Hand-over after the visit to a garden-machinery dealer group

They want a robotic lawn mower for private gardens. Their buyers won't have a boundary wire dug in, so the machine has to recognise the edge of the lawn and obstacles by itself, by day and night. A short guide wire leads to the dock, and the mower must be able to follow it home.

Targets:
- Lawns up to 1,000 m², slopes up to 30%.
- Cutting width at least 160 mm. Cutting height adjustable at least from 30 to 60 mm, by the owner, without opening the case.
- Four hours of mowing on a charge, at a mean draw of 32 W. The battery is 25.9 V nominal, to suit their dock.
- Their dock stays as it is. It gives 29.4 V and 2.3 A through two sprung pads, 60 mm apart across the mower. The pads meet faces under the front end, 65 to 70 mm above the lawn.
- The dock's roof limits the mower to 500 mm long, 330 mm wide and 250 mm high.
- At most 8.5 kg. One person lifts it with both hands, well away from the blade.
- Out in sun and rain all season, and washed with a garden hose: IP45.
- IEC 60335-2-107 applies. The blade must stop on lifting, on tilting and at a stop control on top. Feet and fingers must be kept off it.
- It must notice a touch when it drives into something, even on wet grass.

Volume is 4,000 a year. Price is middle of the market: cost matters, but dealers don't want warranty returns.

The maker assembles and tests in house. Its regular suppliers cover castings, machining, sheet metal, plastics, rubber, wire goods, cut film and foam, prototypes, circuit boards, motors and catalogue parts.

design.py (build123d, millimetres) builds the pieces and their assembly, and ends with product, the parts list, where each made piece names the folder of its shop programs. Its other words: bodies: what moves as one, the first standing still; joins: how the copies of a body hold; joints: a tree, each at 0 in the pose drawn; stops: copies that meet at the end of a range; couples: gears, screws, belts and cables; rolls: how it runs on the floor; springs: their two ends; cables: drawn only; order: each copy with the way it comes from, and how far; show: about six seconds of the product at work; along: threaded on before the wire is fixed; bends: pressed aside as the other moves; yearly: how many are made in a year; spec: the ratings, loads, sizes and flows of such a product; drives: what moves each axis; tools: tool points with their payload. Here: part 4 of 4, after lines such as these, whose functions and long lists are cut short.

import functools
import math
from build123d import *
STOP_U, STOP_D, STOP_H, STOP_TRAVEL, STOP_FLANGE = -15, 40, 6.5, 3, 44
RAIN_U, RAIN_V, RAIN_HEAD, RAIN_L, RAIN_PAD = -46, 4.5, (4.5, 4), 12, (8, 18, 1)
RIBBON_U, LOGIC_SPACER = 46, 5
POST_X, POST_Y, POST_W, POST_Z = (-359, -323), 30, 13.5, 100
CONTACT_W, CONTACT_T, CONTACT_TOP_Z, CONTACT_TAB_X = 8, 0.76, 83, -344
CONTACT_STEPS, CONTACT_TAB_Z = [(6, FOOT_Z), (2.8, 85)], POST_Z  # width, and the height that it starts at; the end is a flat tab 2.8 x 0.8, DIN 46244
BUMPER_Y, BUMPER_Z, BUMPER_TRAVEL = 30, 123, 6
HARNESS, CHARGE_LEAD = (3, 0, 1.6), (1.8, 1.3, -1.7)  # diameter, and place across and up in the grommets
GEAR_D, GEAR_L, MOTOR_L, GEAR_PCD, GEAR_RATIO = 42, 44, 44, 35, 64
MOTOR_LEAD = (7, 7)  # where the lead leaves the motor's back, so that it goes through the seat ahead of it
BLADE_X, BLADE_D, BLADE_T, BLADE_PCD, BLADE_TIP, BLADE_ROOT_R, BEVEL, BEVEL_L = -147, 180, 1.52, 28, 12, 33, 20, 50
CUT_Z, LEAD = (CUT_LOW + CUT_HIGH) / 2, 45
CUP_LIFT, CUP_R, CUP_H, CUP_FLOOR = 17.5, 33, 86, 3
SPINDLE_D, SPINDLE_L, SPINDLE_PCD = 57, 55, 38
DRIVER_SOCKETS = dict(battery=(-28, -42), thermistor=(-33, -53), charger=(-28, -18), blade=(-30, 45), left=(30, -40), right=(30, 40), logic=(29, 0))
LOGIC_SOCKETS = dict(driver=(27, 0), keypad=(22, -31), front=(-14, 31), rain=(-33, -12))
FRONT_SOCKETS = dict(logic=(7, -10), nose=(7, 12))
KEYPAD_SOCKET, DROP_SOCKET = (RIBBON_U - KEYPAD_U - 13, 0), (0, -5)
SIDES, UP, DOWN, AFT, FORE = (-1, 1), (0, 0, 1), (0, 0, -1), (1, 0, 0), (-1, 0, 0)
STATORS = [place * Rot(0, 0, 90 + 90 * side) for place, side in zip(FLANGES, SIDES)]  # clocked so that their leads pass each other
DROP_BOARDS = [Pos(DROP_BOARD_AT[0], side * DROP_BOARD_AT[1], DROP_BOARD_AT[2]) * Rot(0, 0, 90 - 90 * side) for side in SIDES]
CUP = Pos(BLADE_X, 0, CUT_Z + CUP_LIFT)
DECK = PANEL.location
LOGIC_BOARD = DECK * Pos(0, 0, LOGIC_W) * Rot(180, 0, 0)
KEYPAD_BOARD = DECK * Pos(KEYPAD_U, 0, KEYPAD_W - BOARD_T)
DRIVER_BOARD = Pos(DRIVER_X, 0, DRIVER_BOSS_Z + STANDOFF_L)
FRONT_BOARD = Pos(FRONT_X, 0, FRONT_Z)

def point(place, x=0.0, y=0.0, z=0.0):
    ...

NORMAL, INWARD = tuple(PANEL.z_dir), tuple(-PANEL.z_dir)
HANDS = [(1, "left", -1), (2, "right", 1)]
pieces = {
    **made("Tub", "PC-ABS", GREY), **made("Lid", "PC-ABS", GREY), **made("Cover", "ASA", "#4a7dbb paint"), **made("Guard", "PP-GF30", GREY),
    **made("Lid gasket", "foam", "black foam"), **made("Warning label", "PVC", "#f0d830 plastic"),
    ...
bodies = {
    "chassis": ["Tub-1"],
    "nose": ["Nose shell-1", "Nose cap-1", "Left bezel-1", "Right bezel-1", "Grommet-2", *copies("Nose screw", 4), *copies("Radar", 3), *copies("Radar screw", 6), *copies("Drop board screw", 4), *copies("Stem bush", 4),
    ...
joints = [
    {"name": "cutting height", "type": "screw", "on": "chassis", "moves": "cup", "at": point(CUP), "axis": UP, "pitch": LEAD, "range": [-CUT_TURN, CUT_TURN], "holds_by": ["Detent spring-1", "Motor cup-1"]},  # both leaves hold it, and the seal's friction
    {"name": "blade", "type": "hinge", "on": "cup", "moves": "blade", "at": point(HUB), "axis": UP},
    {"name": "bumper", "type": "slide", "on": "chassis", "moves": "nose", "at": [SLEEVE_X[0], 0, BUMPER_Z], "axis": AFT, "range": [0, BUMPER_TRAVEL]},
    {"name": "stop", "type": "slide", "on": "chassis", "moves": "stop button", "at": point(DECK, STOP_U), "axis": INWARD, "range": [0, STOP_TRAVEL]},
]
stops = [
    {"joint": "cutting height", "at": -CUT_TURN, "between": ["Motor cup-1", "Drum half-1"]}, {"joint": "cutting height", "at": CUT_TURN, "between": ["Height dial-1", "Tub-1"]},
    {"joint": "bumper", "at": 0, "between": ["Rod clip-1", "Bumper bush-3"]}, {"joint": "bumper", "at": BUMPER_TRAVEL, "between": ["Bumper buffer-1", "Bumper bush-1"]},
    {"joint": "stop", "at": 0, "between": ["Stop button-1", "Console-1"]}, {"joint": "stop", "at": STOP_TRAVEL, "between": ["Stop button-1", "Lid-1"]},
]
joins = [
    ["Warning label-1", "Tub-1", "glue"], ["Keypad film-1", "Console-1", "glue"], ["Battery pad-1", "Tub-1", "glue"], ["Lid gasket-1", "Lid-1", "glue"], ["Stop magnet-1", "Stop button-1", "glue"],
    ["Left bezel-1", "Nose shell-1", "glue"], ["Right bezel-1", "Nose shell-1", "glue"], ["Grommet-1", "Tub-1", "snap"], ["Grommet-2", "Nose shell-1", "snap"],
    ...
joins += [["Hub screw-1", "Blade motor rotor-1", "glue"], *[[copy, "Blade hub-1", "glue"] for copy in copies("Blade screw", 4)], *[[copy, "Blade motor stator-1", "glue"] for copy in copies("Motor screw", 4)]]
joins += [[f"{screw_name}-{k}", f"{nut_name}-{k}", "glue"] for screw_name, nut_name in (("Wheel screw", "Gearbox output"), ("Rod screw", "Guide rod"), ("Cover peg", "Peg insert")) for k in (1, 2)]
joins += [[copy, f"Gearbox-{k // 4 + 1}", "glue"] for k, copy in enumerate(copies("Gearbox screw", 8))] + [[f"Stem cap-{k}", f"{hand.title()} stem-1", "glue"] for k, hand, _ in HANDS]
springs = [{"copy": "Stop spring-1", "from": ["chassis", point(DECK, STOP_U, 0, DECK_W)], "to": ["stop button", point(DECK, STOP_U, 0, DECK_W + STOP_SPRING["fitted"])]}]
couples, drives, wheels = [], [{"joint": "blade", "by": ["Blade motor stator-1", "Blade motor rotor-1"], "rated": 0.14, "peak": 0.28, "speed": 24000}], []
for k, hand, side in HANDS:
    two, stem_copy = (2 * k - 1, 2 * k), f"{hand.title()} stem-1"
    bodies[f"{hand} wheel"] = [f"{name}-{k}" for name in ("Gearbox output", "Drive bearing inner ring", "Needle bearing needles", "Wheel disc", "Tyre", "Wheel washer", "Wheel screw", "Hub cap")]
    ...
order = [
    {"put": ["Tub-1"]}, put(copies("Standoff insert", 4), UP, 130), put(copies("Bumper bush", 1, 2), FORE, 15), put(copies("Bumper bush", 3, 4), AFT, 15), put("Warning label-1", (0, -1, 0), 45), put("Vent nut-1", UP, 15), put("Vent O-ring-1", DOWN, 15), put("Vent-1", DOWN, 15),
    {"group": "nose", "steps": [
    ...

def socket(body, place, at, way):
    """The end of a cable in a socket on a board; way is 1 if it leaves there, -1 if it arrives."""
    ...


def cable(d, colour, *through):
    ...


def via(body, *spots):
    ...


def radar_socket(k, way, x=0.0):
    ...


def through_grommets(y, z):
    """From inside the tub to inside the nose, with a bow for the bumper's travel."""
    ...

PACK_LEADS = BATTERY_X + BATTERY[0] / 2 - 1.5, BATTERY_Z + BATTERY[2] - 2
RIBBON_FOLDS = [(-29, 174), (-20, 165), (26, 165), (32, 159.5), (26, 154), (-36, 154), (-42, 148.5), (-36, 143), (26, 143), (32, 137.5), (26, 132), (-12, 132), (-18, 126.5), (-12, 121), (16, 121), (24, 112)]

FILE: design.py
cables = [
    cable(4, "red", ["chassis", [PACK_LEADS[0], -42, PACK_LEADS[1]], AFT], *via("chassis", (-38, -42, 158), (-33, -42, 130)), socket("chassis", DRIVER_BOARD, DRIVER_SOCKETS["battery"], -1)),
    cable(1.6, "white", ["chassis", [PACK_LEADS[0], -53, PACK_LEADS[1]], AFT], *via("chassis", (-42, -53, 158), (-38, -53, 130)), socket("chassis", DRIVER_BOARD, DRIVER_SOCKETS["thermistor"], -1)),
    cable(4.5, "black", ["cup", point(CUP, z=CUP_FLOOR + SPINDLE_L), UP], ["cup", point(CUP, z=CUP_FLOOR + SPINDLE_L + 22), UP], *via("chassis", (-143, 8, 183), (-126, 30, 191), (-102, 50, 184), (-70, 52, 179), (-42, 48, 165), (-35, 45, 125)), socket("chassis", DRIVER_BOARD, DRIVER_SOCKETS["blade"], -1)),
    cable(1.2, "grey", socket("chassis", LOGIC_BOARD, LOGIC_SOCKETS["driver"], 1), *via("chassis", *[(x, 0, z) for x, z in RIBBON_FOLDS]), socket("chassis", DRIVER_BOARD, DRIVER_SOCKETS["logic"], -1)),
    cable(1, "grey", ["chassis", point(KEYPAD_BOARD, *KEYPAD_SOCKET), INWARD], *via("chassis", *[point(DECK, *at) for at in ((RIBBON_U - 5, 0, -12), (RIBBON_U, 0, -16), (RIBBON_U, 0, -28), (RIBBON_U - 6, 14, -39), (26, 28, -38))]), socket("chassis", LOGIC_BOARD, LOGIC_SOCKETS["keypad"], -1)),
    cable(3.5, "black", socket("chassis", LOGIC_BOARD, LOGIC_SOCKETS["front"], 1),
          *via("chassis", (-76, -40, 179), (-102, -54, 177), (-150, -56, 170), (-188, -48, 170), (-204, -20, 172), (-204, 25, 172), (-186, 51, 172), (-155, 55, 170), (-141, 55, 157), (-155, 55, 144), (-188, 48, 145), (-206, 22, 148), (-207, -6, 138)),
          socket("chassis", FRONT_BOARD, FRONT_SOCKETS["logic"], -1)),
    cable(HARNESS[0], "black", socket("chassis", FRONT_BOARD, FRONT_SOCKETS["nose"], 1), *via("chassis", (-209, 8, 120)), *through_grommets(*HARNESS[1:]), *via("nose", (-304, 0, 129), (-316, 0, 134)), radar_socket(2, -1)),
]
for k, hand, side in HANDS:
    cables += [
        cable(4, "black", ["chassis", point(STATORS[k - 1], *MOTOR_LEAD, -GEAR_L - MOTOR_L - 0.8), [0, -side, 0]], ["chassis", [-side * 4, -side * 5, 84], UP], ["chassis", [-side * 3, -side * 5, 95], UP],
              *via("chassis", (2 - side * 4, side * 8, 109), (14, side * 26, 119)), ["chassis", [25, side * 40, 106], DOWN], socket("chassis", DRIVER_BOARD, DRIVER_SOCKETS[hand], -1)),
        cable(1.2, "white", ["chassis", point(DECK, RAIN_U, side * RAIN_V, RAIN_PAD[2] - RAIN_L), INWARD], *via("chassis", *[point(DECK, *at) for at in ((RAIN_U, side * 3.5, -20), (RAIN_U + 1, side * 1.5 + 3, -32), (RAIN_U + 8, side + 9, -37))]), socket("chassis", LOGIC_BOARD, (LOGIC_SOCKETS["rain"][0], LOGIC_SOCKETS["rain"][1] - side), -1)),
        cable(CHARGE_LEAD[0], "red" if side > 0 else "blue", socket("chassis", DRIVER_BOARD, (DRIVER_SOCKETS["charger"][0], DRIVER_SOCKETS["charger"][1] + 2 * side), 1),
              *via("chassis", (-38, -20 + 2 * side, 150), (-52, -22 + 2 * side, 175), (-84, -24 + 2 * side, 176), (-106, -38 + 2 * side, 160), (-140, -50 + side, 140 + 2 * side), (-180, -40 + side, 140 + 2 * side), (-203, -22 + 2 * side, 138 + side), (-214, -6 + 2 * side, 125 + side)),
              *through_grommets(CHARGE_LEAD[1] * side, CHARGE_LEAD[2]), *via("nose", (-304, 8 * side, 123), (-315, 17 * side, 134), (-330, 27 * side, 136), (-342, POST_Y * side, 126)), ["nose", [CONTACT_TAB_X - 1, side * POST_Y, 110], DOWN], ["nose", [CONTACT_TAB_X - CONTACT_T / 2, side * POST_Y, CONTACT_TAB_Z], DOWN]),
        cable(2, "black", radar_socket(2, 1, 4 * side), *via("nose", (-314, 16 * side, 140), (-300, 30 * side, 140), (-293, 47 * side, 137), (-302, 68 * side, 128), (-316, 98 * side, 121)), radar_socket(k - 1, -1)),
        cable(1.6, "white", radar_socket(2, 1, 2 * side), *via("nose", (-314, 12 * side, 144), (-298, 30 * side, 145), (-293, 47 * side, 143), (-301, 72 * side, 146)), socket("nose", DROP_BOARDS[k - 1], DROP_SOCKET, -1)),
    ]

product = {
    "name": "Robotic lawn mower with radar nose",
    "yearly": 4000,
    "pieces": pieces, "bodies": bodies, "joins": joins, "joints": joints, "stops": stops, "couples": couples, "drives": drives, "springs": springs, "cables": cables, "order": order,
    "bends": [[f"Detent spring-{k}", "Motor cup-1"] for k in (1, 2)],
    "rolls": {"along": FORE, "wheels": wheels},
    "tools": [{"on": "Star blade-1", "at": [BLADE_X, 0, CUT_Z], "payload_kg": 0}],
    "show": [
        {"move": {"cutting height": -120}, "seconds": 1},
        {"move": {"roll": 320, "blade": -2880}, "seconds": 2.2, "steady": True},
        {"move": {"bumper": BUMPER_TRAVEL, "blade": -3240}, "seconds": 0.3},
        {"move": {"bumper": 0, "left swivel.turn": 180, "right swivel.turn": -180, "roll": 290, "blade": -3960}, "seconds": 0.7},
        {"move": {"roll": 120, "blade": -5400}, "seconds": 1.2, "steady": True},
        {"move": {"stop": STOP_TRAVEL, "blade": -5580}, "seconds": 0.3},
        {"move": {"stop": 0, "cutting height": 150}, "seconds": 1},
    ],
    "spec": {"size": [453, 296, 220], "grams": 7500, "volts": 25.9, "watts": 32, "ip": 45, "run_hours": 4},
}
